A visual-effects company needs a camera motion-control rig: a six-axis arm on a floor track that repeats a camera move exactly, so that separate takes can be laid over each other. Its own camera workshop builds the rigs for the company's stages.

Today's camera is a 5 kg camcorder with two 3/8-16 threads 140 mm apart and geared zoom and iris rings (module 0.8). Lens accessories ride on standard 15 mm rods at 60 mm centres. Heavier cameras and rigs will follow on the same flange.

Between productions a fork truck takes the arm off the track, and it must return to the same place. Nothing may drip from the arm onto a set. Operators need two hand-held emergency stops, usable from outside the arm's reach. The control cabinet exists and stands beside the track.

This is a premium product: steadiness comes before price, but ten rigs a year can't pay for permanent moulds. The shop machines and welds; its lathes take one metre between centres.

| Need | Target or limit |
|---|---|
| Volume | 10 a year |
| Reach, upright axis to wrist centre | 2.9 m |
| Payload at the flange | 130 kg |
| Track travel, speed | at least 4.5 m, 2.6 m/s |
| Joint speeds, base to flange | 110, 110, 100, 170, 170, 238 °/s |
| Turn at the base | full circle, no dead sector |
| Repeatability at the flange | ±0.15 mm |
| Zoom and iris | 90° each, at 90°/s |
| End stops | hold the carriage at full speed, with payload |
| Floor space, without loose cables and pendants | 7.6 × 2.2 m |
| Mass, without cabinet | 3.8 t |
| Supply | three-phase 400 V, 7 kW |
| Tool flange | ISO 9409-1-125-6-M10 |
| Truck forks | 125 × 50 mm, up to 1 m apart |

## Design

## What 130 kg at 2.9 m asks

The reach is split into 350 mm from the upright axis to the shoulder, a 1,250 mm upper arm and a 1,300 mm forearm. The flange lies 210 mm beyond the wrist centre.

With the arm level, the payload alone asks 130 × 9.81 × 2.76 = 3,520 N m of the shoulder. With the arm's own weight I estimate 7,800 N m.

The arm weighs about 1,255 kg. Carriage, arm and payload together move about 1,850 kg.

## Choices that shape the rig

| Question | Chosen | Rejected, and why |
|---|---|---|
| Holding the shoulder | gas counterbalance | No balance: 7,800 N m against a 4,410 N m reducer. Counterweight 0.5 m behind: 3,700 / (9.81 × 0.5) = 750 kg more to move |
| Wrist motors | behind the elbow | At the wrist, their 31.5 kg adds about 515 N m to shoulder and elbow; the shoulder has 150 to spare |
| Track drive | rack and pinion | A 50 mm screw, 5.2 m long, whirls near 510 rpm; with a 40 mm lead it needs 3,900 |
| Carriage guide | profile rails | Wheels: at full side reach the centre of mass lies about 0.51 m out, beyond the rail at 0.50, so the far wheels lift |
| Track cable chain | lying on its side | Upright at R100 it needs 250 mm of height; there are 116 under the carriage |

## Six joints and a track

The counterbalance pulls 45 kN on a pin 82 mm from the shoulder axis, nearly square to it when the arm is level: 45,000 × 0.082 = 3,700 N m.

Two motor sizes serve the track and the arm: 22 N m for track, base, shoulder and elbow; 8 N m for the wrist. The figures below hold 130 kg at the flange; A2's is for the arm stretched level.

| Axis | Asked, N m | Rated / peak, N m | Reducer | Motor rpm at full speed |
|---|---|---|---|---|
| A1 base | inertia only | 3,700 / 9,500 | 201:1 | 3,690 |
| A2 shoulder | 4,100 | 4,250 / 11,000 | 231:1 | 4,240 |
| A3 elbow | about 2,800 | 3,100 / 7,800 | 185:1 | 3,080 |
| A4 roll | about 300 | 760 / 1,700 | 119:1 | 3,370 |
| A5 bend | about 300 | 700 / 1,500 | 119:1 | 3,370 |
| A6 flange | load offset up to 0.33 m | 420 / 1,000 | 89:1 | 3,530 |

The motors allow 4,500 rpm. Cycloidal reducers carry these torques in one compact unit, and their main bearings serve as the joints.

The counterbalance also tilts the shoulder bearings: 45 kN × 0.17 m = 7,650 N m. With A1 and the track at their peaks I estimate 18,600, so this reducer has taper rollers rated for 20,000. That is under a tenth above an estimate, so these peaks must be calculated pose by pose before release.

On the track, a 20-tooth, module 4 pinion has a 40 mm pitch radius. Through 5:1, 2.6 m/s needs 3,100 rpm. The 7,000 N peak gives 7,000 / 1,850 = 3.8 m/s², so full speed takes about 0.9 m; with the drives capped at 7 kW, it takes at least 1.6 m.

## Three drives through one forearm

The middle motor turns a rod; the outer two turn tubes around it by toothed belts. The outer tube drives A4. Bevel gears and two more belts in the fork drive A5 and A6.

The rod turns at 238 × 89 / 360 = 59 turns a second. A needle bearing 140 mm inside the outer tube and two small bearings inside the inner tube shorten the free spans. I estimate whirling at 80 Hz, to be tested.

The outer motors sit on slides with ±4 mm of belt adjustment. A lidded window gives access to those belts.

## More than a full turn at the base

A1 turns ±185°, which a fixed lug can't stop. The column's lug instead pushes a loose ring, whose ear swings between two polyurethane buffers. A circular cable chain around the base carries the harness through the same angle.

## A straight track, and its ends

Box beams of 120 × 100 × 14 mm run through notches in cross members every 1,050 mm. The frame is welded and stress-relieved. Only then are the rail and rack seats milled, from 6 mm of stock, because welding would pull finished seats out of line.

A full-speed run into the stops brings ½ × 1,850 × 2.6² + 7,000 × 0.1 = 6.95 kJ. Two shock absorbers take 4.5 kJ each, pushing with about 80 kN together. With the arm raised, the centre of mass is about 0.85 m above them: 80 × 0.85 / (0.64 × 2) = 53 kN on each front runner block, plus 5 of weight, against 77. An arm held out sideways adds up to 80 × 0.51 / (0.64 × 2) = 32 kN across each block; the worst mix of both is to be worked out, and may ask for larger blocks.

## Pieces, materials, processes

| Pieces | Material | Process and what it asks |
|---|---|---|
| Track frame | S355 | sawn section and cut plate, welded, then milled |
| Carriage | S355, 40 mm | flame-cut, milled both sides; thick enough for M24 threads |
| Base, column | ductile iron | sand-cast, 3 mm stock on machined faces |
| Upper arm, forearm, extension, fork, swing housing, covers | A356-T6 | sand-cast with draft; light where weight costs torque |
| Wrist housing, motor plate, slides | 6061-T6 | turned or milled; no pattern needed |
| Wrist shafts | C45 | the three long ones are sawn and ground; they exceed the lathes |
| Counterbalance pins | 42CrMo4 | turned, hardened, ground |
| Cradle | S355 | cut plate, welded, then bored |
| Cable trays, tray covers, connector box | sheet steel | laser-cut and folded |
| Camera bracket | 6061-T6, 50 × 60 mm section | routed from plate |

The upper arm is open at its root, where the counterbalance rod enters. Walls there are 30 mm, running out to 13. I estimate 120 MPa at peak torque against a yield of 165, and 58 at rated torque, close to the 60 that the casting bears in fatigue; the first arm gets strain gauges. A crack there would drop the arm, so the root's walls must be thicker; by how much is to be worked out, and their weight takes some of the 150 N m that A2 has to spare.

Motors, reducers, counterbalance, rails, rack, bearings, belts, bevel gears, absorbers, chains and connectors are bought.

## Fourteen cables below, none through the wrist

The track chain separates its cables into three rows with shelves. The 11 mm motor cables bend at 98.5 mm, or 9 diameters. From the carriage the harness passes the base chain, column and upper arm to a clamp on the forearm.

Four camera leads hang free to a boom beside the column. They are at least 5.3 m long where the arm asks 4.1, and no cable has to twist through the wrist.

## Building and servicing it

1. Weld, relieve and mill the frame; level it; fit rails, rack, tray and carriage.
2. Stack base, A1 reducer and column; add shoulder, upper arm and counterbalance.
3. Build the forearm with its shafts and wrist, then screw it to the upper arm.
4. Lower the arm onto a round and a diamond pin, and bolt it with eight M24.
5. Add boxes, harness and camera; zero each arm axis with its gauge pin and notch.

## Check against the brief

| Target | Verdict |
|---|---|
| 10 a year | met by sand patterns, cut plate and machining; no permanent moulds |
| Reach 2.9 m | met, 2,900 mm |
| 130 kg | missed until the arm's root is thicker; then to be tested: held at the flange face at full reach, with 150 N m to spare at A2, less what the thicker arm root takes; with the upper arm raised and the forearm level, the counterbalance's shorter lever may use that up, so its pull over the whole stroke is to be worked out, and raised if it falls short. At full reach the load's centre may lie only about 0.1 m beyond the flange continuously |
| Travel, speed | met: 4.96 m between the buffers, about 4.6 between the limit switches; 2.6 m/s, but only near the middle, as run-up and emergency braking take at least 1.6 m each |
| Joint speeds | met, all motors below 4,500 rpm, except by A2 when it lifts 130 kg at full reach: 110 °/s asks 4,100 × 1.92 = 7.9 kW, and 9.4 of the motor, as the reducer passes on 4,250 of 22 × 231 = 5,080 N m; so the power cap holds it below 82 °/s; this stays open until the buyer chooses between a larger supply and slower heavy lifts |
| Full circle | met, 370° |
| ±0.15 mm | to be tested, as is steadiness in motion; first the play of rack and gearbox, which the motor's resolver can't see, is to be added up |
| Zoom, iris | met, 90° at 90°/s |
| End stops | met by the absorbers, 6.95 of 9 kJ, with the end plates anchored to the floor; not yet shown for the runner blocks with the arm out sideways; not for the arm in every pose, see below |
| Floor space | met, 6.88 × 1.97 m of 7.6 × 2.2 |
| Mass | met, about 3.4 t of 3.8 |
| 7 kW | to be tested over real moves; a start at the track's full force would end at 7,000 × 2.6 = 18 kW, so the controller caps the drives' total power to keep the rig within 7 kW, which slows such starts and heavy lifts |
| Flange, camera threads, rods | met: six M10 on 125 mm; 3/8-16, 140 mm apart; 15 mm rods at 60 mm |
| Forks | met: pockets 138 mm clear, 918 apart; balance to be tested. Return to the same place isn't shown: the play of the two pins, 926 mm apart, grows about threefold at full reach, and must be set against the ±0.15 mm |
| No drips | sealed reducers and gear rooms; to be tested. The counterbalance's rod may weep oil, and needs a catcher that isn't in the model yet |
| Emergency stops | met, two on 12 m leads; arm and camera bracket reach 2.9 + 0.96 = 3.9 m |
| Cost | premium; not costed |

Weak spots that stay open:

- A full-speed buffer stop with the arm stretched sideways asks about 40 kN m of A1, four times its peak. With the arm raised, it puts about 34 kN m on the shoulder, whose bearings are rated for 20. The controller must slow the carriage in time, because the limit switches trip only about 0.2 m before the buffers and braking from full speed takes 0.9; after such a hit both reducers are inspected. If the controller fails, the shoulder may break and drop its load, so a speed monitor independent of it must cut the track's drive and drop its brake early enough to stop the carriage short of the buffers. The 32 N m brake gives 32 × 5 / 0.04 = 4,000 N and needs at least 1.6 m from full speed, which costs speed near the ends; whether it bears the heat is to be checked, and the monitor's sensor and trip points are to be worked out.
- The stops of A1 to A3 are renewed after a full-speed hit.
- Cables in the base chain bend at about 7 diameters, tighter than in the track, and will wear sooner; they must be rated for that bend, or the chain's radius must grow.
- The thick ring at the column's foot may shrink in casting; its feeders and chills are to be settled with the foundry before the pattern is made, and the first one is examined there.
- The bracket suits the light camera. A 130 kg load needs its own mount.

I have yet to work the thicker arm root, the speed monitor and the counterbalance's oil catcher into the model that follows. All three hold up its release, as do the calculations still open above.

design.py (build123d, millimetres) builds the pieces and their assembly, and ends with product, the parts list, where each made piece names the folder of its shop programs. Part 1 of 6:

FILE: design.py
"""Camera motion-control rig: a six-axis counterbalanced arm of 2.9 m reach on a floor track, with a video camera and two lens motors."""

import math
from bisect import bisect
from functools import cache
from itertools import accumulate, pairwise
from typing import NamedTuple

from build123d import *


# ---------------------------------------------------------------- axes and pose
BASE_Z = 300  # the base's face above the floor
SHOULDER_OUT, SHOULDER_UP = 350, 750
LINK_LENGTH = 1250
FOREARM_LENGTH, FOREARM_DROP = 1300, 55
FLANGE_OUT = 210
A2_POSE, A3_POSE, A5_POSE, A6_POSE = 119, 102, 94, 30  # A2 above level; A3 and A5 folded down
A1_RANGE, A2_RANGE, A3_RANGE, A5_RANGE, ROLL_RANGE = 185, (0, 146), (-119, 155), 125, 350
TRAVEL = (-3560, 1400)  # from buffer to buffer

# Link frames have X along the link and Z along its joint, toward the counterbalance's side.
BASE = Pos(0, 0, BASE_Z)
COLUMN = BASE * Rot(90, 0, 0)
SHOULDER = COLUMN * Pos(SHOULDER_OUT, SHOULDER_UP)
LINK = SHOULDER * Rot(0, 0, A2_POSE)
ARM = LINK * Pos(LINK_LENGTH, 0) * Rot(0, 0, -A3_POSE)
WRIST = ARM * Pos(FOREARM_LENGTH, -FOREARM_DROP)
HAND = WRIST * Rot(0, 0, -A5_POSE)
BRACKET = HAND * Rot(A6_POSE, 0, 0)
ALONG_X, OVER, HALF_TURN = Rot(0, 90, 0), Rot(180, 0, 0), Rot(0, 0, 180)
FOREARM = ARM * Pos(0, -FOREARM_DROP) * ALONG_X  # Z along A4, from the elbow
TOOL = BRACKET * ALONG_X  # Z along A6, from the wrist centre

# ---------------------------------------------------------------- shop standards
PITCH = {3: 0.5, 4: 0.7, 5: 0.8, 6: 1, 8: 1.25, 9.525: 1.5875, 10: 1.5, 12: 1.75, 16: 2, 20: 2.5, 24: 3}
TAP_DRILL = {3: 2.5, 4: 3.3, 5: 4.2, 6: 5, 8: 6.8, 9.525: 8, 10: 8.5, 12: 10.2, 16: 14, 20: 17.5, 24: 21}
CLEAR = {3: 3.4, 4: 4.5, 5: 5.5, 6: 6.6, 8: 9, 9.525: 10.5, 10: 11, 12: 13.5, 16: 17.5, 20: 22, 24: 26}
SINK = {4: 8, 5: 10, 6: 11, 8: 15, 9.525: 16, 10: 18, 12: 20, 16: 26}
CAP_HEAD = {3: (5.5, 2.5), 4: (7, 3), 5: (8.5, 4), 6: (10, 5), 8: (13, 6), 9.525: (14.3, 7.9), 10: (16, 8), 12: (18, 10), 16: (24, 14)}  # ISO 4762: head, key
HEXAGON = {8: (13, 5.3, 6.8), 20: (30, 12.5, 18), 24: (36, 15, 21.5)}  # ISO 4017 and 4032: across flats, head, nut
WASHER = {5: (5.3, 10, 1), 10: (10.5, 20, 2), 16: (17, 30, 3)}  # ISO 7089: bore, outside, thick
CLINCH_HOLE, SET_SCREW, SUNK_HEAD = 6.4, (5, 6), 8.96  # for a self-clinching nut M5; ISO 4026; ISO 10642 M4
STOCK = 3  # machining stock on castings
DRAFT = 1.5
TOOLING = 9  # holes by which a casting is screwed down for machining
LEAD = 0.8  # lead-in chamfer of seats and spigots
BREAK = 0.4  # chamfer of cut edges that a hand meets
SLIP, WIDE_SLIP = 0.04, 0.16  # on the diameter of small spigots, and of large ones
SHAFT_TIGHT = 0.012  # of ball bearings, on k5 and in N7
LOW, HIGH = (Align.CENTER, Align.CENTER, Align.MIN), (Align.CENTER, Align.CENTER, Align.MAX)


class Key(NamedTuple):
    """A round-ended feather key; sunk and proud: the depths of its ways in shaft and hub."""

    wide: float
    high: float
    long: float
    sunk: float
    proud: float


LOW_KEY = Key(8, 5, 20, 3.1, 2)  # DIN 6885-3, for the thin walls of both tubes; their hubs are slotted to suit
KEYS = {15: Key(5, 5, 16, 3, 2.3), 20: Key(6, 6, 16, 3.5, 2.8), 30: LOW_KEY, 45: LOW_KEY}  # DIN 6885 A, by the shaft's diameter


class Holes(NamedTuple):
    """A pattern of holes that go down from a plane. kind: drill, countersink, ream or tap (through), socket (reamed) or blind (tapped); sink: counterbore depth; above: metal that the counterbore clears over the plane."""

    plane: Plane
    points: list
    d: float
    depth: float
    kind: str = "drill"
    sink: float = 0
    sink_d: float = 0
    above: float = 0


class Seat(NamedTuple):
    """A round machined face or bore: its floor lies on the plane, and metal is taken from there up to height. cored: the hole that is there already; fit: bored, with a lead-in."""

    plane: Plane
    points: list
    d: float
    height: float
    cored: float = 0
    fit: bool = False


class Flat(NamedTuple):
    """A milled face between two corners."""

    plane: Plane
    low: tuple
    high: tuple
    height: float


def tapped(plane, points, m, depth, through=False):
    return Holes(plane, points, m, depth, "tap" if through else "blind")


def clear(plane, points, m, depth, sink=0, above=0):
    return Holes(plane, points, CLEAR[m], depth, "drill", sink, SINK[m] if sink or above else 0, above)


def clinched(plane, points, thickness):
    """Holes in sheet, with a self-clinching nut on the far side of each."""
    return Holes(plane, points, CLINCH_HOLE, thickness)


def set_screw_thread(outside, bore, z):
    """Through a hub, opposite its keyway."""
    return tapped(facing((-1, 0, 0), (-outside / 2, 0, z), (0, 0, 1)), ORIGIN, SET_SCREW[0], (outside - bore) / 2 + 0.5, True)


def up(z):
    return Plane.XY.offset(z)


def down(z):
    """Looks down; its y is the piece's -y."""
    return Plane((0, 0, z), (1, 0, 0), (0, 0, -1))


def facing(normal, origin, x_dir):
    return Plane(origin, x_dir, normal)


def polar(radius, angle, centre=(0, 0)):
    return centre[0] + radius * math.cos(math.radians(angle)), centre[1] + radius * math.sin(math.radians(angle))


def ring(pcd, count, start=0, centre=(0, 0)):
    return [polar(pcd / 2, start + 360 * k / count, centre) for k in range(count)]


def grid(xs, ys):
    return [(x, y) for x in xs for y in ys]


def spaced(pitch, count, middle=0):
    return [middle + pitch * (k - (count - 1) / 2) for k in range(count)]


def both(size):
    return -size, size


def flipped(points):
    return [(x, -y) for x, y in points]


ORIGIN = [(0, 0)]


def machine(*features):
    """Cuts flats, seats and holes from the part that is being built."""
    for f in features:
        if isinstance(f, Flat):
            with Locations(f.plane * Pos(*f.low)):
                Box(f.high[0] - f.low[0], f.high[1] - f.low[1], f.height, align=Align.MIN, mode=Mode.SUBTRACT)
            continue
        r = f.d / 2
        if isinstance(f, Seat):
            outline = [(0, f.height), (0, 0), (r, 0), *([(r, f.height - LEAD), (r + LEAD, f.height)] if f.fit else [(r, f.height)])]
        else:
            pilot, foot = (TAP_DRILL[f.d] / 2, f.depth + 3 * PITCH[f.d]) if f.kind == "blind" else (r - 0.15, f.depth + 0.5)
            floor = [(0, -foot - 0.6 * pilot * (f.kind == "socket")), (pilot, -foot), (pilot, -f.depth)] if f.kind in ("blind", "socket") else [(0, -f.depth)]
            mouth = [(r, -f.sink), (f.sink_d / 2, -f.sink), (f.sink_d / 2, f.above)] if f.sink_d else [(r, r - SUNK_HEAD / 2), (SUNK_HEAD / 2, 0)] if f.kind == "countersink" else [(r, 0)]
            outline = [*floor, (r, -f.depth), *mouth, (0, f.above)]
        cutter = Solid.revolve(lathe(outline), 360, Axis.Z)
        add([cutter.moved(f.plane.location * Pos(x, y)) for x, y in f.points], mode=Mode.SUBTRACT)


def rims(part, plane):
    """The outlines of a part's faces that lie in this plane."""
    return [face.outer_wire() for face in part.faces().filter_by(plane) if abs(plane.to_local_coords(face.center()).Z) < 1e-3]


def break_edges(part, *planes):
    """Chamfers the outlines of the faces in these planes, on the part that is being built."""
    chamfer([edge for plane in planes for rim in rims(part, plane) for edge in rim.edges()], BREAK)


def outline(points, plane=Plane.XY):
    """A face through points (x, y) or (x, y, corner radius)."""
    face = Face(Wire.make_polygon([p[:2] for p in points]))
    face = face if face.normal_at().Z > 0 else -face
    for x, y, radius in (p for p in points if len(p) > 2 and p[2]):
        face = face.fillet_2d(radius, [min(face.vertices(), key=lambda v: math.hypot(v.X - x, v.Y - y))])
    return face.moved(plane.location)


def lathe(points):
    """The half section (r, z) of a round piece."""
    return outline(points, Plane.XZ)


def rectangle(x0, y0, x1, y1, radius=0):
    return [(x0, y0, radius), (x1, y0, radius), (x1, y1, radius), (x0, y1, radius)]


def stepped(*steps, start=LEAD, end=LEAD, bore=False):
    """A turned contour (r, z) through steps (d, z from, z to), with its two ends chamfered."""
    points = [(d / 2, z) for d, z0, z1 in steps for z in (z0, z1)]
    (r0, z0), (r1, z1), way = points[0], points[-1], 1 if bore else -1
    return [*([(r0 + way * start, z0)] if start else []), (r0, z0 + start), *points[1:-1], (r1, z1 - end), *([(r1 + way * end, z1)] if end else [])]


def turn(outside, bore=None):
    """Adds a round body with that outer contour and bore."""
    revolve(lathe(outside + (bore[::-1] if bore else [(0, outside[-1][1]), (0, outside[0][1])])), Axis.Z)


def rod(d, z0, z1, at=ORIGIN, bore=0, plane=Plane.XY, mode=Mode.ADD):
    """A cylinder or sleeve from z0 to z1 at each point."""
    body = Solid.revolve(lathe(rectangle(bore / 2, min(z0, z1), d / 2, max(z0, z1))), 360, Axis.Z)
    add([body.moved(plane.location * Pos(x, y)) for x, y in at], mode=mode)


def boss(d, z0, z1, at=ORIGIN, draft=DRAFT, plane=Plane.XY, edge=0, mode=Mode.ADD):
    """A cast boss at each point: d across at z0, narrowing toward z1."""
    top = d / 2 - abs(z1 - z0) * math.tan(math.radians(draft))
    body = Solid.revolve(lathe([(0, z0), (d / 2, z0), (top, z1, edge), (0, z1)]), 360, Axis.Z)
    add([body.moved(plane.location * Pos(x, y)) for x, y in at], mode=mode)


def block(x0, y0, z0, x1, y1, z1, radius=0, edge=0, mode=Mode.ADD):
    """A box between two corners; radius rounds its upright edges, edge all of them."""
    body = Solid.extrude(outline(rectangle(x0, y0, x1, y1, radius), up(z0)), (0, 0, z1 - z0))
    add(body.fillet(edge, body.edges()) if edge else body, mode=mode)


def inset(points, by):
    """An anticlockwise outline moved inward; its corner radii follow."""
    out = []
    for a, p, b in zip(points[-1:] + points[:-1], points, points[1:] + points[:1]):
        u, v = (Vector(p[:2]) - Vector(a[:2])).normalized(), (Vector(b[:2]) - Vector(p[:2])).normalized()
        q = Vector(p[:2]) + Vector(-u.Y - v.Y, u.X + v.X) * (by / (1 + u.dot(v)))
        out.append((q.X, q.Y, max(p[2] - math.copysign(by, u.cross(v).Z), 2) if len(p) > 2 and p[2] else 0))
    return out


def drafted(points, z0, z1, edge=0, draft=DRAFT):
    """A prism on an anticlockwise outline at z0 that narrows toward z1, where its edge is rounded."""
    top = inset(points, abs(z1 - z0) * math.tan(math.radians(draft)))
    body = Solid.make_loft([outline(points, up(z0)).outer_wire(), outline(top, up(z1)).outer_wire()], ruled=True)
    return body.fillet(edge, [e for e in body.edges() if abs(e.start_point().Z - z1) + abs(e.end_point().Z - z1) < 1e-3]) if edge else body


def strip(line, thickness, inner, outer=None):
    """The outline of a bent strip round its middle line, with inner and outer corner radii."""
    sides = []
    for way in (1, -1):
        side = []
        for k, p in enumerate(line):
            u = (Vector(p) - Vector(line[k - 1])).normalized() if k else None
            v = (Vector(line[k + 1]) - Vector(p)).normalized() if k + 1 < len(line) else u
            u = v if u is None else u
            q, bend = Vector(p) + Vector(-u.Y - v.Y, u.X + v.X) * (way * thickness / 2 / (1 + u.dot(v))), u.cross(v).Z * way
            side.append((q.X, q.Y, 0 if abs(bend) < 1e-6 else inner if bend > 0 else outer or inner + thickness))
        sides.append(side)
    return sides[1] + sides[0][::-1]


class Folded(NamedTuple):
    """Sheet bent to a middle line (x, z), and length long about y = 0."""

    line: list
    thickness: float
    length: float


def fold(sheet):
    extrude(outline(strip(sheet.line, sheet.thickness, sheet.thickness), Plane.XZ), sheet.length / 2, both=True)


def box_section(w, h, wall, radius, length):
    """Hollow section along X."""
    extrude(outline(rectangle(-w / 2, -h / 2, w / 2, h / 2, radius), Plane.YZ), length / 2, both=True)
    extrude(outline(rectangle(wall - w / 2, wall - h / 2, w / 2 - wall, h / 2 - wall, radius - wall), Plane.YZ), length / 2, both=True, mode=Mode.SUBTRACT)


def keyways(*seats):
    """Keyways on the +x side of a shaft along Z, each (shaft diameter, z of its middle)."""
    for d, z in seats:
        add(key_body(KEYS[d]).moved(Pos(d / 2, 0, z)), mode=Mode.SUBTRACT)


def key_body(key):
    """It lies as in a keyway at x = 0 of a shaft along Z."""
    with BuildSketch(mode=Mode.PRIVATE) as plan:
        SlotOverall(key.long, key.wide)
    return Solid.extrude(plan.sketch.face(), (0, 0, key.high)).moved(Plane((-key.sunk, 0, 0), (0, 0, 1), (1, 0, 0)).location)


def keyed_bore(d, z0, z1, key=None):
    """key: the keyway's width, and its depth from the bore, where it is a motor's."""
    wide, deep = key[:2] if key else (KEYS[round(d)].wide, KEYS[round(d)].proud)
    rod(d, z0, z1, mode=Mode.SUBTRACT)
    block(0, -wide / 2, min(z0, z1), d / 2 + deep, wide / 2, max(z0, z1), mode=Mode.SUBTRACT)


# ---------------------------------------------------------------- lofted bodies
def section(x, y0, y1, z0, z1, n, mid, slope, side):
    """The outline across X at x: y0 to y1 wide at height mid, z0 to z1 high. n: 2 an ellipse, 3 full, 6 nearly square; (above, below) if they differ. Both halves lean in from mid by slope, the draft."""
    y, half, edges = (y0 + y1) / 2, (y1 - y0) / 2, []
    for high, power in zip((z1 - mid, z0 - mid), n if isinstance(n, tuple) else (n, n)):
        if abs(high) < 1e-6:
            edges.append(Edge.make_line((x, y1, mid), (x, y0, mid)))
            continue
        lean = min(slope * abs(high), 0.6 * half)
        turns = [k * math.pi / 400 for k in range(401)]
        rise = [abs(math.sin(t)) ** (2 / power) if 0 < k < 400 else 0 for k, t in enumerate(turns)]
        fine = [Vector(x, y + (half - lean * r) * math.copysign(abs(math.cos(t)) ** (2 / power), math.cos(t)), mid + high * r) for t, r in zip(turns, rise)]
        run = [0, *accumulate((b - a).length for a, b in zip(fine, fine[1:]))]
        spots = [(bisect(run, s := run[-1] * k / 12) - 1, s) for k in range(1, 12)]
        points = [fine[0], *(fine[i] + (fine[i + 1] - fine[i]) * ((s - run[i]) / (run[i + 1] - run[i])) for i, s in spots), fine[-1]]
        ways = [Vector(0, -lean, way * high).normalized() * (run[-1] / 12) for way in (1, -1)]
        edges.append(Edge.make_spline(points, ways, parameters=list(range(13)), scale=False))
    return Wire([edges[side < 0], Edge.make_line((x, y0, mid), (x, y1, mid))] if side else edges)


def rounded(s, depth, how):
    """Rows that close the end s over depth: a "dome", a barrel about "y" or "z" (which narrows at its tip, for draft), or "flat" with an edge of that radius."""
    x, y0, y1, z0, z1, n, mid = s
    y, out = (y0 + y1) / 2, []
    for f in (0.12, 0.2, 0.3, 0.4, 0.5, 0.6, 0.7, 0.8, 0.87, 0.93, 0.97, 0.99, 1):
        fy, fz = {"dome": (f, f), "y": (1, f), "z": (f, 1 - (1 - f) ** 4 * 1.3), "flat": (1, 1)}[how]
        edge = abs(depth) * (1 - f) * (how == "flat")
        out.append((x + depth * (1 - math.sqrt(1 - f * f)), y + (y0 - y) * fy + edge, y + (y1 - y) * fy - edge, mid + (z0 - mid) * fz + edge, mid + (z1 - mid) * fz - edge, n, mid))
    return out


def even(rows):
    """Rows at even steps, on curves that pass through the given ones and never overshoot them: a loft through uneven sections bulges."""
    flat = [(*r[:5], *(r[5] if isinstance(r[5], tuple) else (r[5], r[5])), r[6]) for r in rows]
    steps = [math.hypot(b[0] - a[0], max(abs(v - u) for u, v in zip(a[1:5], b[1:5]))) for a, b in zip(flat, flat[1:])]
    rates = [[(v - u) / h for u, v in zip(a, b)] for a, b, h in zip(flat, flat[1:], steps)]
    slopes = [rates[0], *([2 * p * q / (p + q) if p * q > 0 else 0 for p, q in zip(a, b)] for a, b in zip(rates, rates[1:])), rates[-1]]
    out, count = [], min(max(round(sum(steps) / 15), 20), 40)
    for i in range(count):
        s, k = i * sum(steps) / (count - 1), 0
        while k < len(steps) - 1 and s > steps[k]:
            s, k = s - steps[k], k + 1
        t, h = s / steps[k], steps[k]
        r = [(1 + 2 * t) * (1 - t) ** 2 * a + t * (1 - t) ** 2 * h * p + t * t * (3 - 2 * t) * b + t * t * (t - 1) * h * q for a, b, p, q in zip(flat[k], flat[k + 1], slopes[k], slopes[k + 1])]
        out.append((*r[:5], (r[5], r[6]), r[7]))
    return out


def laid(rows, wall, start, end, past):
    rows = [(*r[:5], r[5] if len(r) > 5 else 2.5, r[6] if len(r) > 6 else (r[3] + r[4]) / 2) for r in rows]
    if wall:
        slope = lambda k, i: (rows[min(k + 1, len(rows) - 1)][i] - rows[max(k - 1, 0)][i]) / (rows[min(k + 1, len(rows) - 1)][0] - rows[max(k - 1, 0)][0])
        rows = [(r[0], *(r[i] + wall * math.hypot(1, slope(k, i)) * (1 if i % 2 else -1) for i in range(1, 5)), *r[5:]) for k, r in enumerate(rows)]
    for way, how in ((1, start), (-1, end)):
        first, rest = (rows[0], rows[1:]) if way > 0 else (rows[-1], rows[-2::-1])
        first = (first[0] + way * (wall if how else -past * bool(wall)), *first[1:])
        rows = ((rounded(first, way * max(how[0] - wall, 1), how[1]) if how else [first]) + rest)[::way]
    return even(rows)


def body(rows, wall=0.0, start=None, end=None, side=0, past=1.0, draft=1.5, at=Plane.XY):
    """A smooth solid along X through rows (x, y0, y1, z0, z1, n, mid); n and mid may be left off; mid = z0 (a flat bottom) is for solid bodies with square or dome ends only.
    start, end: (depth, "dome", "y", "z" or "flat") closes that end inside the first or last x, round or with an edge radius, and the next row lies further in than depth; None cuts it square and leaves it open.
    With wall: the room inside, which runs past an open end. side: 1 or -1 gives only what lies above or below mid; a room then reaches 1 past it, so that a half shell is the one less the other. at: where X, Y and Z lie."""
    rows = [(*r[:6], r[6] - side * bool(wall)) for r in laid(rows, wall, start, end, past)]
    near = [(rows[max(k - 1, 0)], rows[min(k + 1, len(rows) - 1)]) for k in range(len(rows))]
    steep = [min(math.hypot(1, max(abs(b[1] - a[1]), abs(b[2] - a[2])) / (b[0] - a[0])), 4) for a, b in near]
    return Solid.make_loft([at * section(*r, math.tan(math.radians(draft)) * s, side) for r, s in zip(rows, steep)])


# ---------------------------------------------------------------- track
BAY, BAYS, TRACK_MID = 1050, 6, -1080
CROSS_Y = [TRACK_MID + y for y in spaced(BAY, BAYS + 1)]
SECTION = 2 * BAY
SECTION_Y = CROSS_Y[1::2]
FLOOR_T, FOOT_T = 20, 25
CROSS_SIZE, CROSS_WALL, CROSS_R = 100, 10, 15
CROSS_Z = FLOOR_T + FOOT_T + CROSS_SIZE / 2
CROSS_TOP = CROSS_Z + CROSS_SIZE / 2
BEAM_W, BEAM_H, BEAM_WALL, BEAM_R = 120, 100, 14, 20
BEAM_X, BEAM_Z = 495, 133
CROSS_LENGTH = 2 * BEAM_X + BEAM_W
RAIL_X, RAIL_W, RAIL_H, RAIL_PITCH, RAIL_SINK = 500, 45, 38, 105, 17  # profile rail 45
RAIL_SCREWS, RAIL_Y = 58, TRACK_MID + RAIL_PITCH  # the rails stop short of the near posts, where the blocks go on
RAIL_OVERRUN = 35  # keeps the blocks on the rails while the near buffers give
SKIM, SEAT_STOCK = 1, 6  # milled off a plate; and off the strips and bars of the welded frame, where it leaves a shoulder
STRIP_W, STRIP_T, STRIP_X = 60, 15, 503
RAIL_Z = BEAM_Z + BEAM_H / 2 + STRIP_T - SEAT_STOCK
BLOCK_W, BLOCK_L, BLOCK_H, BLOCK_GAP, BLOCK_Y = 86, 140, 70, 10, 320
BLOCK_SCREWS = grid(both(30), both(30))
RACK_MODULE, RACK_TEETH, RACK_W, RACK_H, RACK_PITCH_X, PINION_TEETH = 4, 508, 39, 39, 324, 20
RACK_OVERRUN = 100  # keeps the pinion in mesh while the far buffers give
RACK_BAR_W, RACK_BAR_T, RACK_BAR_X, RACK_SCREW_X, RACK_SCREW_PITCH = 100, 25, 380, 345, 262.5
RACK_Z = CROSS_TOP + RACK_BAR_T - SEAT_STOCK
PINION_R = RACK_MODULE * PINION_TEETH / 2
DRIVE_AT = (RACK_PITCH_X - PINION_R, 650)
REFERENCE_X, CAM_X, CAM_SCREWS, TRAY_SCREW_Y = -335, -200, both(20), 22

# Beam, strip and rack bar lie along X, and their +y side is the track's inside.
BEAM_THREADS = tapped(up(BEAM_H / 2), grid(spaced(RAIL_PITCH, SECTION // RAIL_PITCH), [BEAM_X - RAIL_X]), 12, BEAM_WALL, True)
STRIP_SEAT = Flat(up(STRIP_T - SEAT_STOCK), (-SECTION / 2, STRIP_X - RAIL_X - RAIL_W / 2), (SECTION / 2, STRIP_W / 2), SEAT_STOCK)
STRIP_THREADS = tapped(STRIP_SEAT.plane, [(x, STRIP_X - RAIL_X) for x, _ in BEAM_THREADS.points], 12, STRIP_T - SEAT_STOCK, True)  # tapped in one with the beam
COPE_Z = BEAM_Z - BEAM_H / 2 - CROSS_Z
CROSS_COPES = [Flat(up(COPE_Z), (x - BEAM_W / 2, -CROSS_SIZE / 2), (x + BEAM_W / 2, CROSS_SIZE / 2), CROSS_SIZE / 2 - COPE_Z) for x in both(BEAM_X)]
CROSS_THREADS = [tapped(up(CROSS_SIZE / 2), points, m, CROSS_WALL, True) for points, m in ((grid((REFERENCE_X, CAM_X), CAM_SCREWS) + ORIGIN, 8), (grid([0], both(TRAY_SCREW_Y)), 4))]
RACK_BAR_SEAT = Flat(up(RACK_BAR_T - SEAT_STOCK), (-SECTION / 2, RACK_BAR_X - RACK_PITCH_X - RACK_W + RACK_MODULE), (SECTION / 2, RACK_BAR_W / 2), SEAT_STOCK)
RACK_BAR_THREADS = tapped(RACK_BAR_SEAT.plane, grid(spaced(RACK_SCREW_PITCH, 8), [RACK_BAR_X - RACK_SCREW_X]), 8, RACK_BAR_T - SEAT_STOCK, True)

FOOT_X, FOOT_SCREW_X = 575, 25  # the foot's middle, and its screws from there
FOOT_OUTLINE, CLAMP_FOOT_OUTLINE = rectangle(-60, -70, 60, 70, 8), rectangle(-60, -200, 60, 200, 8)
FOOT_LEVEL = tapped(up(FOOT_T), [(FOOT_SCREW_X, -35)], 20, FOOT_T, True)
FOOT_BOLT = clear(up(FOOT_T), [(FOOT_SCREW_X, 35)], 16, FOOT_T)
CLAMP_FOOT_LEVEL, CLAMP_FOOT_BOLT = FOOT_LEVEL._replace(points=[(FOOT_SCREW_X, -100)]), FOOT_BOLT._replace(points=[(FOOT_SCREW_X, 100)])


def anchors(ys, bolt=FOOT_BOLT):
    """Threads in a floor plate under the feet of the cross members at ys."""
    (x, y), = bolt.points
    return tapped(up(FLOOR_T), [(side * (FOOT_X + x), at + side * y) for at in ys for side in (1, -1)], 16, FLOOR_T, True)


FRAME_Y = [CROSS_Y[1] + BAY / 2, CROSS_Y[4] + BAY / 2]
FRAME_OUTLINE, FRAME_WINDOW, FRAME_THREADS = rectangle(-805, -615, 805, 615, 45), rectangle(-725, -410, 725, 410, 10), anchors(both(BAY / 2))
END_OUTLINE, END_THREADS = rectangle(-830, -110, 830, 110, 30), anchors([0])
END_ANCHORS = Holes(up(FLOOR_T), grid((-400, 400), both(80)), 18, FLOOR_T)  # for the site's M16 floor anchors, which take the buffers' 80 kN
PENDANT, PENDANT_BUTTON_Y = (80, 190, 56), -50  # hand-held
MIDDLE_OUTLINE, MIDDLE_WINDOW = rectangle(-985, -280, 985, 200, 45), rectangle(-510, -220, 510, 140, 10)
RISER_X, RISER_Y, RISER_W, RISER_L, RISER_T, CLAMP_Y = 700, -100, 110, 280, 40, both(85)
RISER_BOLTS = clear(up(RISER_T), grid([25], both(28)), 16, RISER_T)
CLAMP_SCREWS, CLAMP_FOOT_T, CLAMP_REACH, CLAMP_LEAN = grid((-40, 10), both(24)), 5, 100, 10
RISER_THREADS = tapped(up(RISER_T), [(x, at + y) for at in CLAMP_Y for x, y in CLAMP_SCREWS], 8, 16)
MIDDLE_THREADS = tapped(up(FLOOR_T), [(side * (RISER_X + x), RISER_Y + y) for side in (1, -1) for x, y in RISER_BOLTS.points] + anchors([0], CLAMP_FOOT_BOLT).points, 16, FLOOR_T, True)
POST_T, POST_BUFFER_Z = 40, 198  # the buffers strike the carriage's edge at half its height
POST_OUTLINE = [(-60, 0), (60, 0), (60, POST_BUFFER_Z + 60, 25), (-60, POST_BUFFER_Z + 60, 25)]
BUFFER_BODY, BUFFER_FLANGE, BUFFER_PLUNGER = (64, 170), (90, 16), (20, 60, 14)  # across, behind the flange; square, thick; rod, head, thick
BUFFER_STROKE, BUFFER_SCREWS = 100, grid(both(35), both(35))
POST_HOLE = Holes(up(POST_T), [(0, POST_BUFFER_Z)], BUFFER_BODY[0] + 4, POST_T)
POST_THREADS = tapped(up(POST_T), [(x, POST_BUFFER_Z + y) for x, y in BUFFER_SCREWS], 10, 22)
TRACK_BUFFER_HOLES = clear(up(BUFFER_FLANGE[1]), BUFFER_SCREWS, 10, BUFFER_FLANGE[1])
CAM_H, CAM_W, CAM_ENDS, REFERENCE_SIZE = 40, 40, (-40, 340), (170, 110)
CAM_HOLES = clear(up(CAM_H), grid([0], CAM_SCREWS), 8, CAM_H, 10)

TRAY_T, TRAY_LEFT, TRAY_RIGHT, TRAY_H = 3, -152, 115, 70  # it lies off the track's middle, away from the rack
TRAY = Folded([(TRAY_LEFT, TRAY_H), (TRAY_LEFT, TRAY_T / 2), (TRAY_RIGHT, TRAY_T / 2), (TRAY_RIGHT, TRAY_H)], TRAY_T, SECTION - 2)
TRAY_HOLES = Holes(up(TRAY_T), grid([0], (TRAY_SCREW_Y - BAY, TRAY_SCREW_Y, BAY - TRAY_SCREW_Y)), CLEAR[4], TRAY_T, "countersink")  # the chain slides over them
TRAY_EARTH_HOLE = clear(up(TRAY_T), ORIGIN, 8, TRAY_T)
TRAY_WALL_Z, TRAY_WALL_PITCH = 52, 350
TRAY_NUTS = clinched(facing((-1, 0, 0), (TRAY_LEFT - TRAY_T / 2, 0, TRAY_WALL_Z), (0, 1, 0)), grid(spaced(TRAY_WALL_PITCH, 6), [0]), TRAY_T)
COVER_T, COVER_TOP, COVER_SKIRT, COVER_EDGE = 2, 92, 38, 82
COVER_X = TRAY_LEFT - (TRAY_T + COVER_T) / 2
COVER_EAVES, COVER_SLOPE = TRAY_H + 2, 45  # a shoulder rises from the tray's wall to the top
COVER_SHOULDER_X = COVER_X + (COVER_TOP - COVER_EAVES) / math.tan(math.radians(COVER_SLOPE))
COVER_Y = [y - TRAY_WALL_PITCH for y in SECTION_Y[1:]]
COVER = Folded([(COVER_X, COVER_SKIRT), (COVER_X, COVER_EAVES), (COVER_SHOULDER_X, COVER_TOP), (COVER_EDGE, COVER_TOP), (COVER_EDGE, COVER_TOP - 20)], COVER_T, SECTION - 2)
COVER_WALL = facing((-1, 0, 0), (COVER_X - COVER_T / 2, 0, TRAY_WALL_Z), (0, 1, 0))
COVER_HOLES = clear(COVER_WALL, TRAY_NUTS.points[::5] + TRAY_NUTS.points[2:4], 5, COVER_T)
FEED_Y = SECTION_Y[0] - TRAY_WALL_PITCH
FEED_LID = Folded([(COVER_X, COVER_SKIRT), (COVER_X, TRAY_H + 4), (15, TRAY_H + 4), (15, TRAY_H - 20)], COVER_T, 480)
FEED_HOLES = clear(COVER_WALL, grid(both(TRAY_WALL_PITCH / 2), [0]), 5, COVER_T)
CHAIN_X, CHAIN_W, CHAIN_H, CHAIN_LINK, CHAIN_LINKS, CHAIN_START = -120, 50, 62, 90, 25, -3240
CHAIN_R, CHAIN_BEND_Y, CHAIN_END_Y, CHAIN_SHELF, CHAIN_PLAY = 100, 800, 50, 2, 1.5
POWER_D, WRIST_POWER_D, SIGNAL_D, HYBRID_D, LEAD_D, SWITCH_D, EARTH_D = 11, 9, 7, 12, 6, 5, 6
CHAIN_ROWS = [  # from the outside of the bend, and each from the top; shelves keep the rows apart
    {"near limit": SWITCH_D, "reference": SWITCH_D, "far limit": SWITCH_D, "track resolver": SIGNAL_D, "converter": 12, "camera": HYBRID_D},
    {"track motor": POWER_D, "A1": POWER_D, "A2": POWER_D, "A3": POWER_D},
    {"A4": WRIST_POWER_D, "A5": WRIST_POWER_D, "A6": WRIST_POWER_D, "earth": EARTH_D},
]
CHAIN_CABLES = {name: d for row in CHAIN_ROWS for name, d in row.items()}
CHAIN_ROW_D = [max(row.values()) for row in CHAIN_ROWS]
CHAIN_SCREWS = [(0, -25), (0, -50)]
TRAY_FEED_NUTS = clinched(up(TRAY_T), [(CHAIN_X + x, CHAIN_START - SECTION_Y[0] + y) for x, y in CHAIN_SCREWS], TRAY_T)


def make_track_beam():
    with BuildPart() as beam:
        box_section(BEAM_W, BEAM_H, BEAM_WALL, BEAM_R, SECTION)
        machine(BEAM_THREADS)
    return beam.part


def make_rail_strip():
    with BuildPart() as bar:
        Box(SECTION, STRIP_W, STRIP_T, align=LOW)
        machine(STRIP_SEAT, STRIP_THREADS)
    return bar.part


def make_cross_member():
    with BuildPart() as member:
        box_section(CROSS_SIZE, CROSS_SIZE, CROSS_WALL, CROSS_R, CROSS_LENGTH)
        machine(*CROSS_COPES, *CROSS_THREADS)
    return member.part


def make_rack_bar():
    with BuildPart() as bar:
        Box(SECTION, RACK_BAR_W, RACK_BAR_T, align=LOW)
        machine(RACK_BAR_SEAT, RACK_BAR_THREADS)
    return bar.part


def plate(points, thickness, *features, windows=(), edge=0):
    """edge: the chamfer round its outline and windows, on both sides."""
    with BuildPart() as part:
        extrude(outline(points), thickness)
        for window in windows:
            extrude(outline(window), thickness, mode=Mode.SUBTRACT)
        if edge:
            chamfer(part.faces().filter_by(Plane.XY).edges(), edge)
        machine(*features)
    return part.part


def folded(sheet, *features, windows=()):
    """windows: each a face on the sheet's outside."""
    with BuildPart() as part:
        fold(sheet)
        for window in windows:
            extrude(window, -sheet.thickness, mode=Mode.SUBTRACT)
        machine(*features)
    return part.part


def make_foot():
    return plate(FOOT_OUTLINE, FOOT_T, FOOT_LEVEL, FOOT_BOLT)


def make_clamp_foot():
    return plate(CLAMP_FOOT_OUTLINE, FOOT_T, CLAMP_FOOT_LEVEL, CLAMP_FOOT_BOLT)


def make_floor_frame():
    return plate(FRAME_OUTLINE, FLOOR_T, FRAME_THREADS, windows=[FRAME_WINDOW], edge=BREAK)


def make_middle_plate():
    return plate(MIDDLE_OUTLINE, FLOOR_T, MIDDLE_THREADS, windows=[MIDDLE_WINDOW], edge=BREAK)


def make_end_plate():
    return plate(END_OUTLINE, FLOOR_T, END_THREADS, END_ANCHORS, edge=BREAK)


def make_end_post():
    return plate(POST_OUTLINE, POST_T, POST_HOLE, POST_THREADS)


def make_clamp_riser():
    return plate(rectangle(-RISER_W / 2, -RISER_L / 2, RISER_W / 2, RISER_L / 2), RISER_T, RISER_BOLTS, RISER_THREADS)


def make_limit_cam():
    return plate(rectangle(-CAM_W / 2, CAM_ENDS[0], CAM_W / 2, CAM_ENDS[1]), CAM_H, CAM_HOLES)


def make_reference_block():
    w, l = REFERENCE_SIZE
    return plate(rectangle(-w / 2, -l / 2, w / 2, l / 2), CAM_H, CAM_HOLES)


def make_cable_tray():
    with BuildPart() as tray:
        fold(TRAY)
        break_edges(tray, up(TRAY_H))
        machine(TRAY_HOLES, TRAY_EARTH_HOLE, TRAY_NUTS, TRAY_FEED_NUTS)
    return tray.part


def make_tray_cover():
    return folded(COVER, COVER_HOLES)


def make_feed_lid():
    return folded(FEED_LID, FEED_HOLES)


def rail_section(play=0):
    w, h = RAIL_W / 2 + play, RAIL_H
    half = [(w, -play), (w, 16), (w - 5, 20), (w - 5, 25), (w, 29), (w, h - 2 + play), (w - 2, h + play)]
    return outline(half + [(-x, z) for x, z in half[::-1]], Plane.XZ)


RAIL_HOLES = Holes(up(RAIL_H), grid([0], spaced(RAIL_PITCH, RAIL_SCREWS)), 14, RAIL_H, sink=RAIL_SINK, sink_d=20)
BLOCK_THREADS = tapped(up(BLOCK_H), BLOCK_SCREWS, 10, 17)


def make_rail():
    """Sold in lengths that butt, and drawn in one."""
    with BuildPart() as rail:
        extrude(rail_section().moved(Pos(0, RAIL_SCREWS * RAIL_PITCH / 2)), RAIL_SCREWS * RAIL_PITCH + RAIL_OVERRUN, dir=(0, -1, 0))
        machine(RAIL_HOLES)
    return rail.part


def make_rail_block():
    with BuildPart() as part:
        block(-BLOCK_W / 2, -49, BLOCK_GAP, BLOCK_W / 2, 49, BLOCK_H)
        block(2 - BLOCK_W / 2, -BLOCK_L / 2, BLOCK_GAP, BLOCK_W / 2 - 2, BLOCK_L / 2, BLOCK_H - 8)  # end caps
        extrude(rail_section(0.05), BLOCK_L, both=True, mode=Mode.SUBTRACT)
        machine(BLOCK_THREADS)
    return part.part


RACK_HOLES = clear(up(RACK_H), grid([RACK_SCREW_X - RACK_PITCH_X], spaced(RACK_SCREW_PITCH, 24)), 8, RACK_H, 9)


def make_rack():
    """Its pitch line runs along y at x = 0, and a gap faces the pinion. Sold in lengths that butt, and drawn in one."""
    m, step, slope = RACK_MODULE, math.pi * RACK_MODULE, math.tan(math.radians(20))
    half, end = step / 4 - 0.06, BAYS * BAY / 2
    first = (DRIVE_AT[1] - TRACK_MID + end + step / 2) % step - end
    teeth = [(x, first + k * step + way * (half + x * slope)) for k in range(1, RACK_TEETH) for x, way in ((1.25 * m, -1), (-m, -1), (-m, 1), (1.25 * m, 1))]
    with BuildPart() as rack:
        extrude(outline([(1.25 * m, -end), *teeth, (1.25 * m, end + RACK_OVERRUN), (RACK_W - m, end + RACK_OVERRUN), (RACK_W - m, -end)]), RACK_H)
        machine(RACK_HOLES)
    return rack.part


def flank(module, teeth, backlash, steps=3):
    """Half an involute tooth, root to tip: (radius, angle from its middle in radians)."""
    pitch, alpha = module * teeth / 2, math.radians(20)
    base, root, involute = pitch * math.cos(alpha), pitch - 1.25 * module, lambda a: math.tan(a) - a
    half = lambda r: (math.pi * module / 2 - backlash) / (2 * pitch) + involute(alpha) - involute(math.acos(min(base / r, 1)))
    low = max(base, pitch - module)
    return [(root, half(low)), *((r, half(r)) for r in (low + (pitch + module - low) * k / steps for k in range(steps + 1)))]


def spur(module, teeth, backlash, start=0, steps=3):
    side = flank(module, teeth, backlash, steps)
    return [polar(r, start + 360 * k / teeth + math.degrees(a)) for k in range(teeth) for r, a in [(r, -a) for r, a in side] + side[::-1]]


def make_toggle_clamp():
    """An upright hold-down clamp, shut past its dead centre; its arm points to -x. Its links are drawn in one."""
    with BuildPart() as clamp:
        block(-52, -35, 0, 22, 35, CLAMP_FOOT_T, 5)
        extrude(outline([(-50, 0), (20, 0), (20, 40, 8), (-10, 85, 10), (-50, 70, 8)], Plane.XZ), 13, both=True)
        block(-CLAMP_REACH - 18, -10, 45, -30, 10, 67)
        rod(12, FOOT_T - RISER_T, 85, [(-CLAMP_REACH, 0)])
        rod(28, FOOT_T - RISER_T, FOOT_T - RISER_T + 12, [(-CLAMP_REACH, 0)])
        rod(20, 67, 76, [(-CLAMP_REACH, 0)])
        extrude(outline([(-24, 0), (24, 0), (26, 85, 10), (10, 120), (10, 145), (-10, 145), (-10, 120), (-26, 85, 10)], Plane(CLAMP_HANDLE * Plane.XZ.location)), 8, both=True)
        for x, z in ((-35, 56), (-12, 66), (5, 30)):
            rod(12, -17, 17, [(x, z)], plane=Plane.XZ)
        machine(CLAMP_HOLES)
    return clamp.part


CLAMP_HANDLE = Pos(-22, 0, 55) * Rot(0, CLAMP_LEAN, 0)
CLAMP_HOLES = clear(up(CLAMP_FOOT_T), CLAMP_SCREWS, 8, CLAMP_FOOT_T)


def make_clamp_grip():
    with BuildPart() as grip:
        turn([(11, 145), (14, 158), (15, 210), (12, 228), (6, 234)])
    return grip.part


def make_track_buffer():
    """A hydraulic shock absorber; its flange lies on z = 0."""
    (d, long), (square, thick) = BUFFER_BODY, BUFFER_FLANGE
    with BuildPart() as buffer:
        turn(stepped((d, -long, 0), start=2, end=0))
        block(-square / 2, -square / 2, 0, square / 2, square / 2, thick, 8)
        rod(BUFFER_PLUNGER[0] + SLIP, -BUFFER_STROKE - 30, thick, mode=Mode.SUBTRACT)
        machine(TRACK_BUFFER_HOLES)
    return buffer.part


def make_buffer_plunger():
    (d, head, thick), out = BUFFER_PLUNGER, BUFFER_FLANGE[1] + BUFFER_STROKE
    with BuildPart() as plunger:
        turn(stepped((d, -25, out), (head, out, out + thick), end=2))
    return plunger.part


def make_buffer(d, height, m, stud):
    with BuildPart() as part:
        revolve(lathe([(0, -stud), (m / 2, -stud), (m / 2, 0), (d / 2, 0), (d / 2, height, d / 8), (0, height)]), Axis.Z)
    return part.part


CHAIN_HOLES = clear(up(4), CHAIN_SCREWS, 5, 4)


def make_chain():
    """The run of the cable chain that always lies still, with its end bracket."""
    w, run, gap = CHAIN_W / 2, CHAIN_LINK * CHAIN_LINKS, CHAIN_SHELF + CHAIN_PLAY
    shelves = [x + (d + gap) / 2 for x, d in zip(side_by_side(CHAIN_ROW_D, gap), CHAIN_ROW_D[:-1])]
    with BuildPart() as chain:
        block(-w, -62, 0, w, run, 4)
        block(-w, 0, CHAIN_H - 4, w, run, CHAIN_H)
        with Locations(*[(x, CHAIN_LINK * (k + 0.5), 0) for x in both(w - 2) for k in range(CHAIN_LINKS)]):
            Box(4, 30, CHAIN_H, align=LOW)
        with Locations(*[(x, CHAIN_LINK * (k + 0.5), 0) for x in shelves for k in range(CHAIN_LINKS)]):
            Box(CHAIN_SHELF, 16, CHAIN_H, align=LOW)
        with Locations(*[(x, CHAIN_LINK * k, CHAIN_H) for x in both(w) for k in range(1, CHAIN_LINKS)]):
            Box(CHAIN_W - 12, 10, 4, align=HIGH, mode=Mode.SUBTRACT)
        machine(CHAIN_HOLES)
    return chain.part


def make_stop_box():
    """A pendant, with a collar round its button and a gland at its +y end."""
    w, l, h = PENDANT
    with BuildPart() as box:
        block(-w / 2, -l / 2, 0, w / 2, l / 2, h, edge=10)
        rod(58, h, h + 16, [(0, PENDANT_BUTTON_Y)], bore=52)
        rod(18, -l / 2 - 25, -l / 2, [(0, h / 2)], plane=Plane.XZ)
    return box.part


def make_stop_button():
    """It latches when struck; its stroke is left out."""
    with BuildPart() as button:
        revolve(lathe([(0, 0), (14, 0), (14, 18), (20, 18), (20, 32, 8), (0, 34)]), Axis.Z)
    return button.part


# ---------------------------------------------------------------- carriage
CARRIAGE_W, CARRIAGE_L, CARRIAGE_T = 1100, 1080, 40
CARRIAGE_Z = BASE_Z + SKIM - CARRIAGE_T  # the carriage's own z = 0 is its underside
CARRIAGE_TOP = up(CARRIAGE_T - SKIM)
CARRIAGE_EDGE = SKIM + BREAK  # chamfer of the flame-cut plate
CARRIAGE_OUTLINE = rectangle(-CARRIAGE_W / 2, -CARRIAGE_L / 2, CARRIAGE_W / 2, CARRIAGE_L / 2, 12)
CARRIAGE_FACE = Flat(CARRIAGE_TOP, (-CARRIAGE_W / 2, -CARRIAGE_L / 2), (CARRIAGE_W / 2, CARRIAGE_L / 2), SKIM)
CARRIAGE_SEATS = [Flat(down(SKIM), (x - 50, -CARRIAGE_L / 2), (x + 50, CARRIAGE_L / 2), SKIM) for x in both(RAIL_X)]
CARRIAGE_BLOCK_HOLES = clear(CARRIAGE_TOP, [(a + x, b + y) for a, b in grid(both(RAIL_X), both(BLOCK_Y)) for x, y in BLOCK_SCREWS], 10, CARRIAGE_T, 12)
FOOT_BOLTS = [polar(463, 45 + 90 * k + a) for k in range(4) for a in both(8)]
FOOT_DOWELS = [polar(463, a) for a in (45, 225)]
CARRIAGE_FOOT_THREADS = tapped(CARRIAGE_TOP, FOOT_BOLTS, 24, CARRIAGE_T - SKIM, True)
PIN_SHANK = 12  # DIN 6321
CARRIAGE_DOWELS = Holes(CARRIAGE_TOP, FOOT_DOWELS, PIN_SHANK, CARRIAGE_T - SKIM, "ream")
DRIVE_T, DRIVE_OUTLINE = 25, rectangle(-150, -195, 138, 140, 15)
DRIVE_BOLTS = clear(up(DRIVE_T), grid((-115, -40, 40, 115), [-150]), 16, DRIVE_T)
GEARBOX_NOSE, GEARBOX_FLANGE, GEARBOX_H, GEARBOX_FLANGE_T = 130, 192, 105, 16
GEARBOX_SCREWS = ring(215, 4)
DRIVE_BORE = Seat(up(0), ORIGIN, GEARBOX_NOSE, DRIVE_T, GEARBOX_NOSE - 4, fit=True)
DRIVE_THREADS = tapped(up(DRIVE_T), GEARBOX_SCREWS, 12, DRIVE_T, True)
CARRIAGE_DRIVE_THREADS = tapped(CARRIAGE_TOP, [(DRIVE_AT[0] + x, DRIVE_AT[1] + y) for x, y in DRIVE_BOLTS.points], 16, CARRIAGE_T - SKIM, True)
DRIVER_T, DRIVER_X = 4, 107
DRIVER = Folded([(DRIVER_X + 50, -DRIVER_T / 2), (DRIVER_X, -DRIVER_T / 2), (DRIVER_X, -104)], DRIVER_T, 100)
DRIVER_HOLES = clear(down(-DRIVER_T), grid([DRIVER_X + 32], both(30)), 8, DRIVER_T)
CHAIN_END_T = 4
CHAIN_END_FACE = facing((-1, 0, 0), (DRIVER_X - DRIVER_T / 2, 0, 0), (0, -1, 0))
CHAIN_END_HOLES = clear(up(CHAIN_END_T), grid((5, 35), [-95]), 4, CHAIN_END_T)
DRIVER_THREADS = tapped(CHAIN_END_FACE, CHAIN_END_HOLES.points, 4, DRIVER_T, True)
SWITCH_SIZE, SWITCH_AT = (40, 70, 71), [(CAM_X, -495), (REFERENCE_X, 0), (CAM_X, 495)]  # near limit, reference, far limit

SWITCH_HOLES = Holes(down(-SWITCH_SIZE[2]), grid([0], both(25)), CLEAR[5], SWITCH_SIZE[2], sink=SWITCH_SIZE[2] - 10, sink_d=10)
DUCT_Y, DUCT_W, DUCT_H, DUCT_END = -190, 100, 18, 122  # the arm's cables cross the tray and the rail inside the plate
DUCT = rectangle(-CARRIAGE_W / 2 - 30, DUCT_Y - DUCT_W / 2, DUCT_END, DUCT_Y + DUCT_W / 2, 12)
DUCT_LID_W, DUCT_LID_PITCH = DUCT_W + 40, DUCT_W + 22
DUCT_LID_T, DUCT_LID_OUTLINE = 2, rectangle(-CARRIAGE_W / 2, DUCT_Y - DUCT_LID_W / 2, 45, DUCT_Y + DUCT_LID_W / 2, 5)
DUCT_LID_HOLES = clear(down(0), flipped(grid((-430, -200, 30), spaced(DUCT_LID_PITCH, 2, DUCT_Y))), 5, DUCT_LID_T)
P_CLIP_W, P_CLIP_T, P_CLIP_LINER, P_CLIP_BEND, P_CLIP_WIDE = 12, 0.8, 1.5, 1.5, 14.4
P_CLIP_BORE, P_CLIP_SCREW_X, P_CLIP_END, P_CLIP_RUN, P_CLIP_ARC = 10, 13, 19, 5.34, 285  # run and arc: of its rubber
P_CLIP_LEGS, P_CLIP_MIDDLE = 2 * P_CLIP_T + 0.2, P_CLIP_BORE / 2 + P_CLIP_LINER + P_CLIP_T
P_CLIP_HOLE = Holes(up(P_CLIP_LEGS), [(P_CLIP_SCREW_X, 0)], 5.3, P_CLIP_LEGS)
MOTOR_CLIPS = [[(x, y, 0) for y in (110, 300, 490)] for x in (185, 150)]  # x, y and turn of each
SWITCH_CLIPS = [(40, -55, 90), (-100, -55, 90), (-250, -30, 90), *[(-135, y, 0) for y in (-440, -280, 90, 265, 440)]]


def hung(x, y, turned):
    """Where a P-clip hangs under the carriage."""
    return Pos(x, y, CARRIAGE_Z) * Rot(0, 0, turned) * OVER


P_CLIPS = [hung(*clip) for clip in sum(MOTOR_CLIPS, SWITCH_CLIPS)]
P_CLIP_SCREWS = [(p.X, -p.Y) for p in ((clip * Pos(P_CLIP_SCREW_X, 0)).position for clip in P_CLIPS)]
TWIN_CLAMP_AT, TWIN_CLAMP_SIZE, TWIN_CLAMP_COVER, TWIN_CLAMP_WAYS = (-602, -45), (36, 30, 27), 3, both(10)  # DIN 3015-3; it keeps the two hybrid cables 70 from the toggle clamps' grips
TWIN_CLAMP_HOLE = clear(up(TWIN_CLAMP_SIZE[2] + TWIN_CLAMP_COVER), ORIGIN, 6, TWIN_CLAMP_SIZE[2] + TWIN_CLAMP_COVER)
OUTRIGGER_T, OUTRIGGER_OUTLINE = 6, rectangle(-22, -18, 118, 18, 6)  # its origin lies under the clamp
OUTRIGGER_HOLES, OUTRIGGER_THREAD = clear(down(0), grid((66, 104), [0]), 5, OUTRIGGER_T), tapped(up(OUTRIGGER_T), ORIGIN, 6, OUTRIGGER_T, True)
CARRIAGE_UNDER_THREADS = [
    tapped(down(0), DRIVER_HOLES.points, 8, 16),
    tapped(down(0), flipped([(x, at + y) for x, at in SWITCH_AT for _, y in SWITCH_HOLES.points]) + DUCT_LID_HOLES.points + P_CLIP_SCREWS, 5, 12),
    tapped(down(SKIM), flipped([(TWIN_CLAMP_AT[0] + x, TWIN_CLAMP_AT[1]) for x, _ in OUTRIGGER_HOLES.points]), 5, 12),
]


def make_carriage():
    with BuildPart() as carriage:
        extrude(outline(CARRIAGE_OUTLINE), CARRIAGE_T)
        chamfer(carriage.faces().filter_by(Plane.XY).edges(), CARRIAGE_EDGE)
        extrude(outline(DUCT), DUCT_H, mode=Mode.SUBTRACT)
        machine(CARRIAGE_FACE, *CARRIAGE_SEATS, CARRIAGE_BLOCK_HOLES, CARRIAGE_FOOT_THREADS, CARRIAGE_DOWELS, CARRIAGE_DRIVE_THREADS, *CARRIAGE_UNDER_THREADS)
    return carriage.part


def make_duct_lid():
    return plate(DUCT_LID_OUTLINE, DUCT_LID_T, DUCT_LID_HOLES)


def make_cable_outrigger():
    return plate(OUTRIGGER_OUTLINE, OUTRIGGER_T, OUTRIGGER_HOLES, OUTRIGGER_THREAD)


def make_twin_clamp():
    """Its halves and their cover plate are drawn in one."""
    w, l, h = TWIN_CLAMP_SIZE
    with BuildPart() as clamp:
        block(-w / 2, -l / 2, 0, w / 2, l / 2, h, 2)
        block(1 - w / 2, -l / 2, h, w / 2 - 1, l / 2, h + TWIN_CLAMP_COVER, 3)
        rod(HYBRID_D, -l, l, grid(TWIN_CLAMP_WAYS, [h / 2]), plane=Plane.XZ, mode=Mode.SUBTRACT)
        machine(TWIN_CLAMP_HOLE)
    return clamp.part


def make_p_clip_band():
    """Its loop lies along y."""
    end, r, b = P_CLIP_END, P_CLIP_BORE / 2 + P_CLIP_LINER + P_CLIP_T / 2, P_CLIP_BEND + P_CLIP_T / 2
    middle, upper = r + P_CLIP_T / 2, P_CLIP_LEGS - P_CLIP_T / 2
    fall = math.degrees(math.asin((middle - upper - b) / (r + b)))
    bend = polar(r + b, fall)[0]
    with BuildPart() as band:
        with BuildLine(Plane.XZ) as path:
            Line((end, P_CLIP_T / 2), (0, P_CLIP_T / 2))
            CenterArc((0, middle), r, -90, -270 - fall)
            CenterArc((bend, upper + b), b, 180 - fall, 90 + fall)
            Line((bend, upper), (end, upper))
        with BuildSketch(facing((-1, 0, 0), (end, 0, P_CLIP_T / 2), (0, 1, 0))):
            Rectangle(P_CLIP_W, P_CLIP_T)
        sweep(path=path.line)
        machine(P_CLIP_HOLE)
        fillet(band.edges().filter_by(Axis.Z).group_by(Axis.X)[-1], 0.4 * P_CLIP_W)
    return band.part


def make_p_clip_liner():
    with BuildPart() as liner:
        with BuildSketch(Plane.YZ) as channel:
            with Locations((0, P_CLIP_LINER / 2)):
                Rectangle(P_CLIP_WIDE, 2 * P_CLIP_T + P_CLIP_LINER)
            with Locations((0, P_CLIP_T / 2)):
                Rectangle(P_CLIP_W + 0.1, P_CLIP_T + 0.1, mode=Mode.SUBTRACT)
            with Locations((0, -0.5)):
                Rectangle(P_CLIP_W - 4, 1.2, mode=Mode.SUBTRACT)
        extrude(amount=P_CLIP_RUN)
        revolve(channel.sketch, Axis((0, 0, P_CLIP_MIDDLE), (0, 1, 0)), P_CLIP_ARC)
        split(bisect_by=Plane.XY)  # the screw presses its lips flat
    return liner.part


def make_drive_plate():
    return plate(DRIVE_OUTLINE, DRIVE_T, DRIVE_BORE, DRIVE_BOLTS, DRIVE_THREADS)


def make_chain_driver():
    return folded(DRIVER, DRIVER_HOLES, DRIVER_THREADS)


def make_chain_end():
    """The cables are tied to the teeth between its slots."""
    return plate(rectangle(-50, -104, 75, -52, 4), CHAIN_END_T, CHAIN_END_HOLES, windows=[rectangle(52, y - 2, 80, y + 2) for y in (-91, -78, -65)])


def make_track_switch():
    w, l, h = SWITCH_SIZE
    with BuildPart() as switch:
        block(-w / 2, -l / 2, -h, w / 2, l / 2, 0, 4)
        machine(SWITCH_HOLES)
    return switch.part


# ---------------------------------------------------------------- servo motors: the flange lies on z = 0, the shaft points to +z
class Motor(NamedTuple):
    square: float
    length: float
    cap: tuple  # resolver cap: across, long
    pilot: float
    pcd: float
    m: float
    flange: float
    shaft: tuple
    key: tuple  # DIN 6885: wide, the hub's keyway's depth, long
    stator: tuple  # outside, bore, long
    brake: tuple
    bearing: tuple
    kg: float


LARGE = Motor(192, 275, (110, 40), 180, 215, 12, 16, (32, 58), (10, 3.3, 50), (168, 106, 150), (130, 44), (35, 72, 17), 27)
SMALL = Motor(155, 160, (56, 22), 130, 165, 10, 12, (24, 30), (8, 3.3, 20), (128, 84, 72), (100, 28), (25, 52, 15), 10.5)
LARGE_KEYWAY, SMALL_KEYWAY = ((m.key[0] + 0.1, m.key[1]) for m in (LARGE, SMALL))  # in the hubs that the motors drive: DIN 6885, sliding fit D10
REAR_PLUG, REAR_PLUG_AT = (18, 20), (-50, 26)  # the blanking plug in a wrist motor's rear shield: across, long


def motor_holes(m):
    return clear(down(-m.flange), ring(m.pcd, 4, 45), m.m, m.flange)


def motor_stack(m):
    """Where the front bearing, the stator, the brake and the rear bearing begin, from the flange backward."""
    stator = -m.bearing[2] - 14
    return -3, stator, stator - m.stator[2] - 8, -m.length + m.bearing[2] + 2


def motor_plugs(m):
    """The mouths of the power and resolver sockets."""
    return [(m.square / 2 + 34, y, 38 - m.length) for y in both(26)]


def make_motor_case(m):
    a, (front, stator, brake, rear), (cap_d, cap_l) = m.square / 2, motor_stack(m), m.cap
    with BuildPart() as case:
        block(-a, -a, -m.flange, a, a, 0, a / 4)
        block(-a, -a, -m.length, a, a, -m.flange, 8)
        for x, y in ring(m.pcd, 4, 45):  # flutes for the screws
            reach = 1.2 * m.m
            block(min(x - math.copysign(reach, x), 2 * x), min(y - math.copysign(reach, y), 2 * y), -m.length, max(x - math.copysign(reach, x), 2 * x), max(y - math.copysign(reach, y), 2 * y), -m.flange, m.m, mode=Mode.SUBTRACT)
        with BuildSketch(up(brake)):  # seam of the rear shield
            Rectangle(3 * a, 3 * a)
            Rectangle(2 * a - 3, 2 * a - 3, mode=Mode.SUBTRACT)
        extrude(amount=2, mode=Mode.SUBTRACT)
        rod(m.pilot - SLIP, 0, 3.5)
        boss(cap_d, -m.length, -m.length - cap_l, edge=5)
        rod(28, a, a + 34, [(y, z) for _, y, z in motor_plugs(m)], plane=Plane.YZ)
        rod(16, -a - 3, -a, [(0, -m.length * 0.6)], plane=Plane.YZ)
        if m is SMALL:
            boss(REAR_PLUG[0], -m.length, -m.length - REAR_PLUG[1], [REAR_PLUG_AT], edge=3)
        d, big, wide = m.bearing
        room = [(0, 4), (m.shaft[0] / 2 + 0.5, 4), (m.shaft[0] / 2 + 0.5, front + 1), (big / 2 - 4, front + 1), (big / 2 - 4, front), (big / 2, front), (big / 2, front - wide), (m.stator[0] / 2, front - wide), (m.stator[0] / 2, brake), (m.brake[0] / 2, brake), (m.brake[0] / 2, rear)]
        room += [(big / 2, rear), (big / 2, rear - wide), (cap_d / 2 - 6, rear - wide), (cap_d / 2 - 6, 4 - m.length - cap_l), (0, 4 - m.length - cap_l)]
        revolve(lathe(room), Axis.Z, mode=Mode.SUBTRACT)
        machine(motor_holes(m))
    return case.part


def make_motor_stator(m):
    (outside, bore, long), z = m.stator, motor_stack(m)[1]
    with BuildPart() as stator:
        rod(outside, z - long, z, bore=bore)
        rod(outside - 14, z - long - 6, z + 8, bore=bore + 8)  # end windings
    return stator.part


def make_motor_rotor(m):
    (front, stator, brake, rear), (d, _, wide) = motor_stack(m), m.bearing
    with BuildPart() as rotor:
        turn(stepped((16, 7 - m.length - m.cap[1], rear - wide), (d - 0.04, rear - wide, rear + 0.05), (d + 6, rear + 0.05, stator - m.stator[2]), (m.stator[1] - 2, stator - m.stator[2], stator), (d + 6, stator, front - wide - 0.05), (d - 0.04, front - wide - 0.05, front), (m.shaft[0] - SLIP, front, m.shaft[1])))
        half, end = (m.key[0] - SLIP) / 2, m.shaft[1] - 3
        block(0, -half, end - m.key[2], m.shaft[0] / 2 + m.key[1] - 0.3, half, end)
    return rotor.part


def make_motor_bearings(m):
    (front, _, _, rear), (d, big, wide) = motor_stack(m), m.bearing
    with BuildPart() as bearings:
        for z in (front, rear):
            rod(big, z - wide, z, bore=d)
    return bearings.part
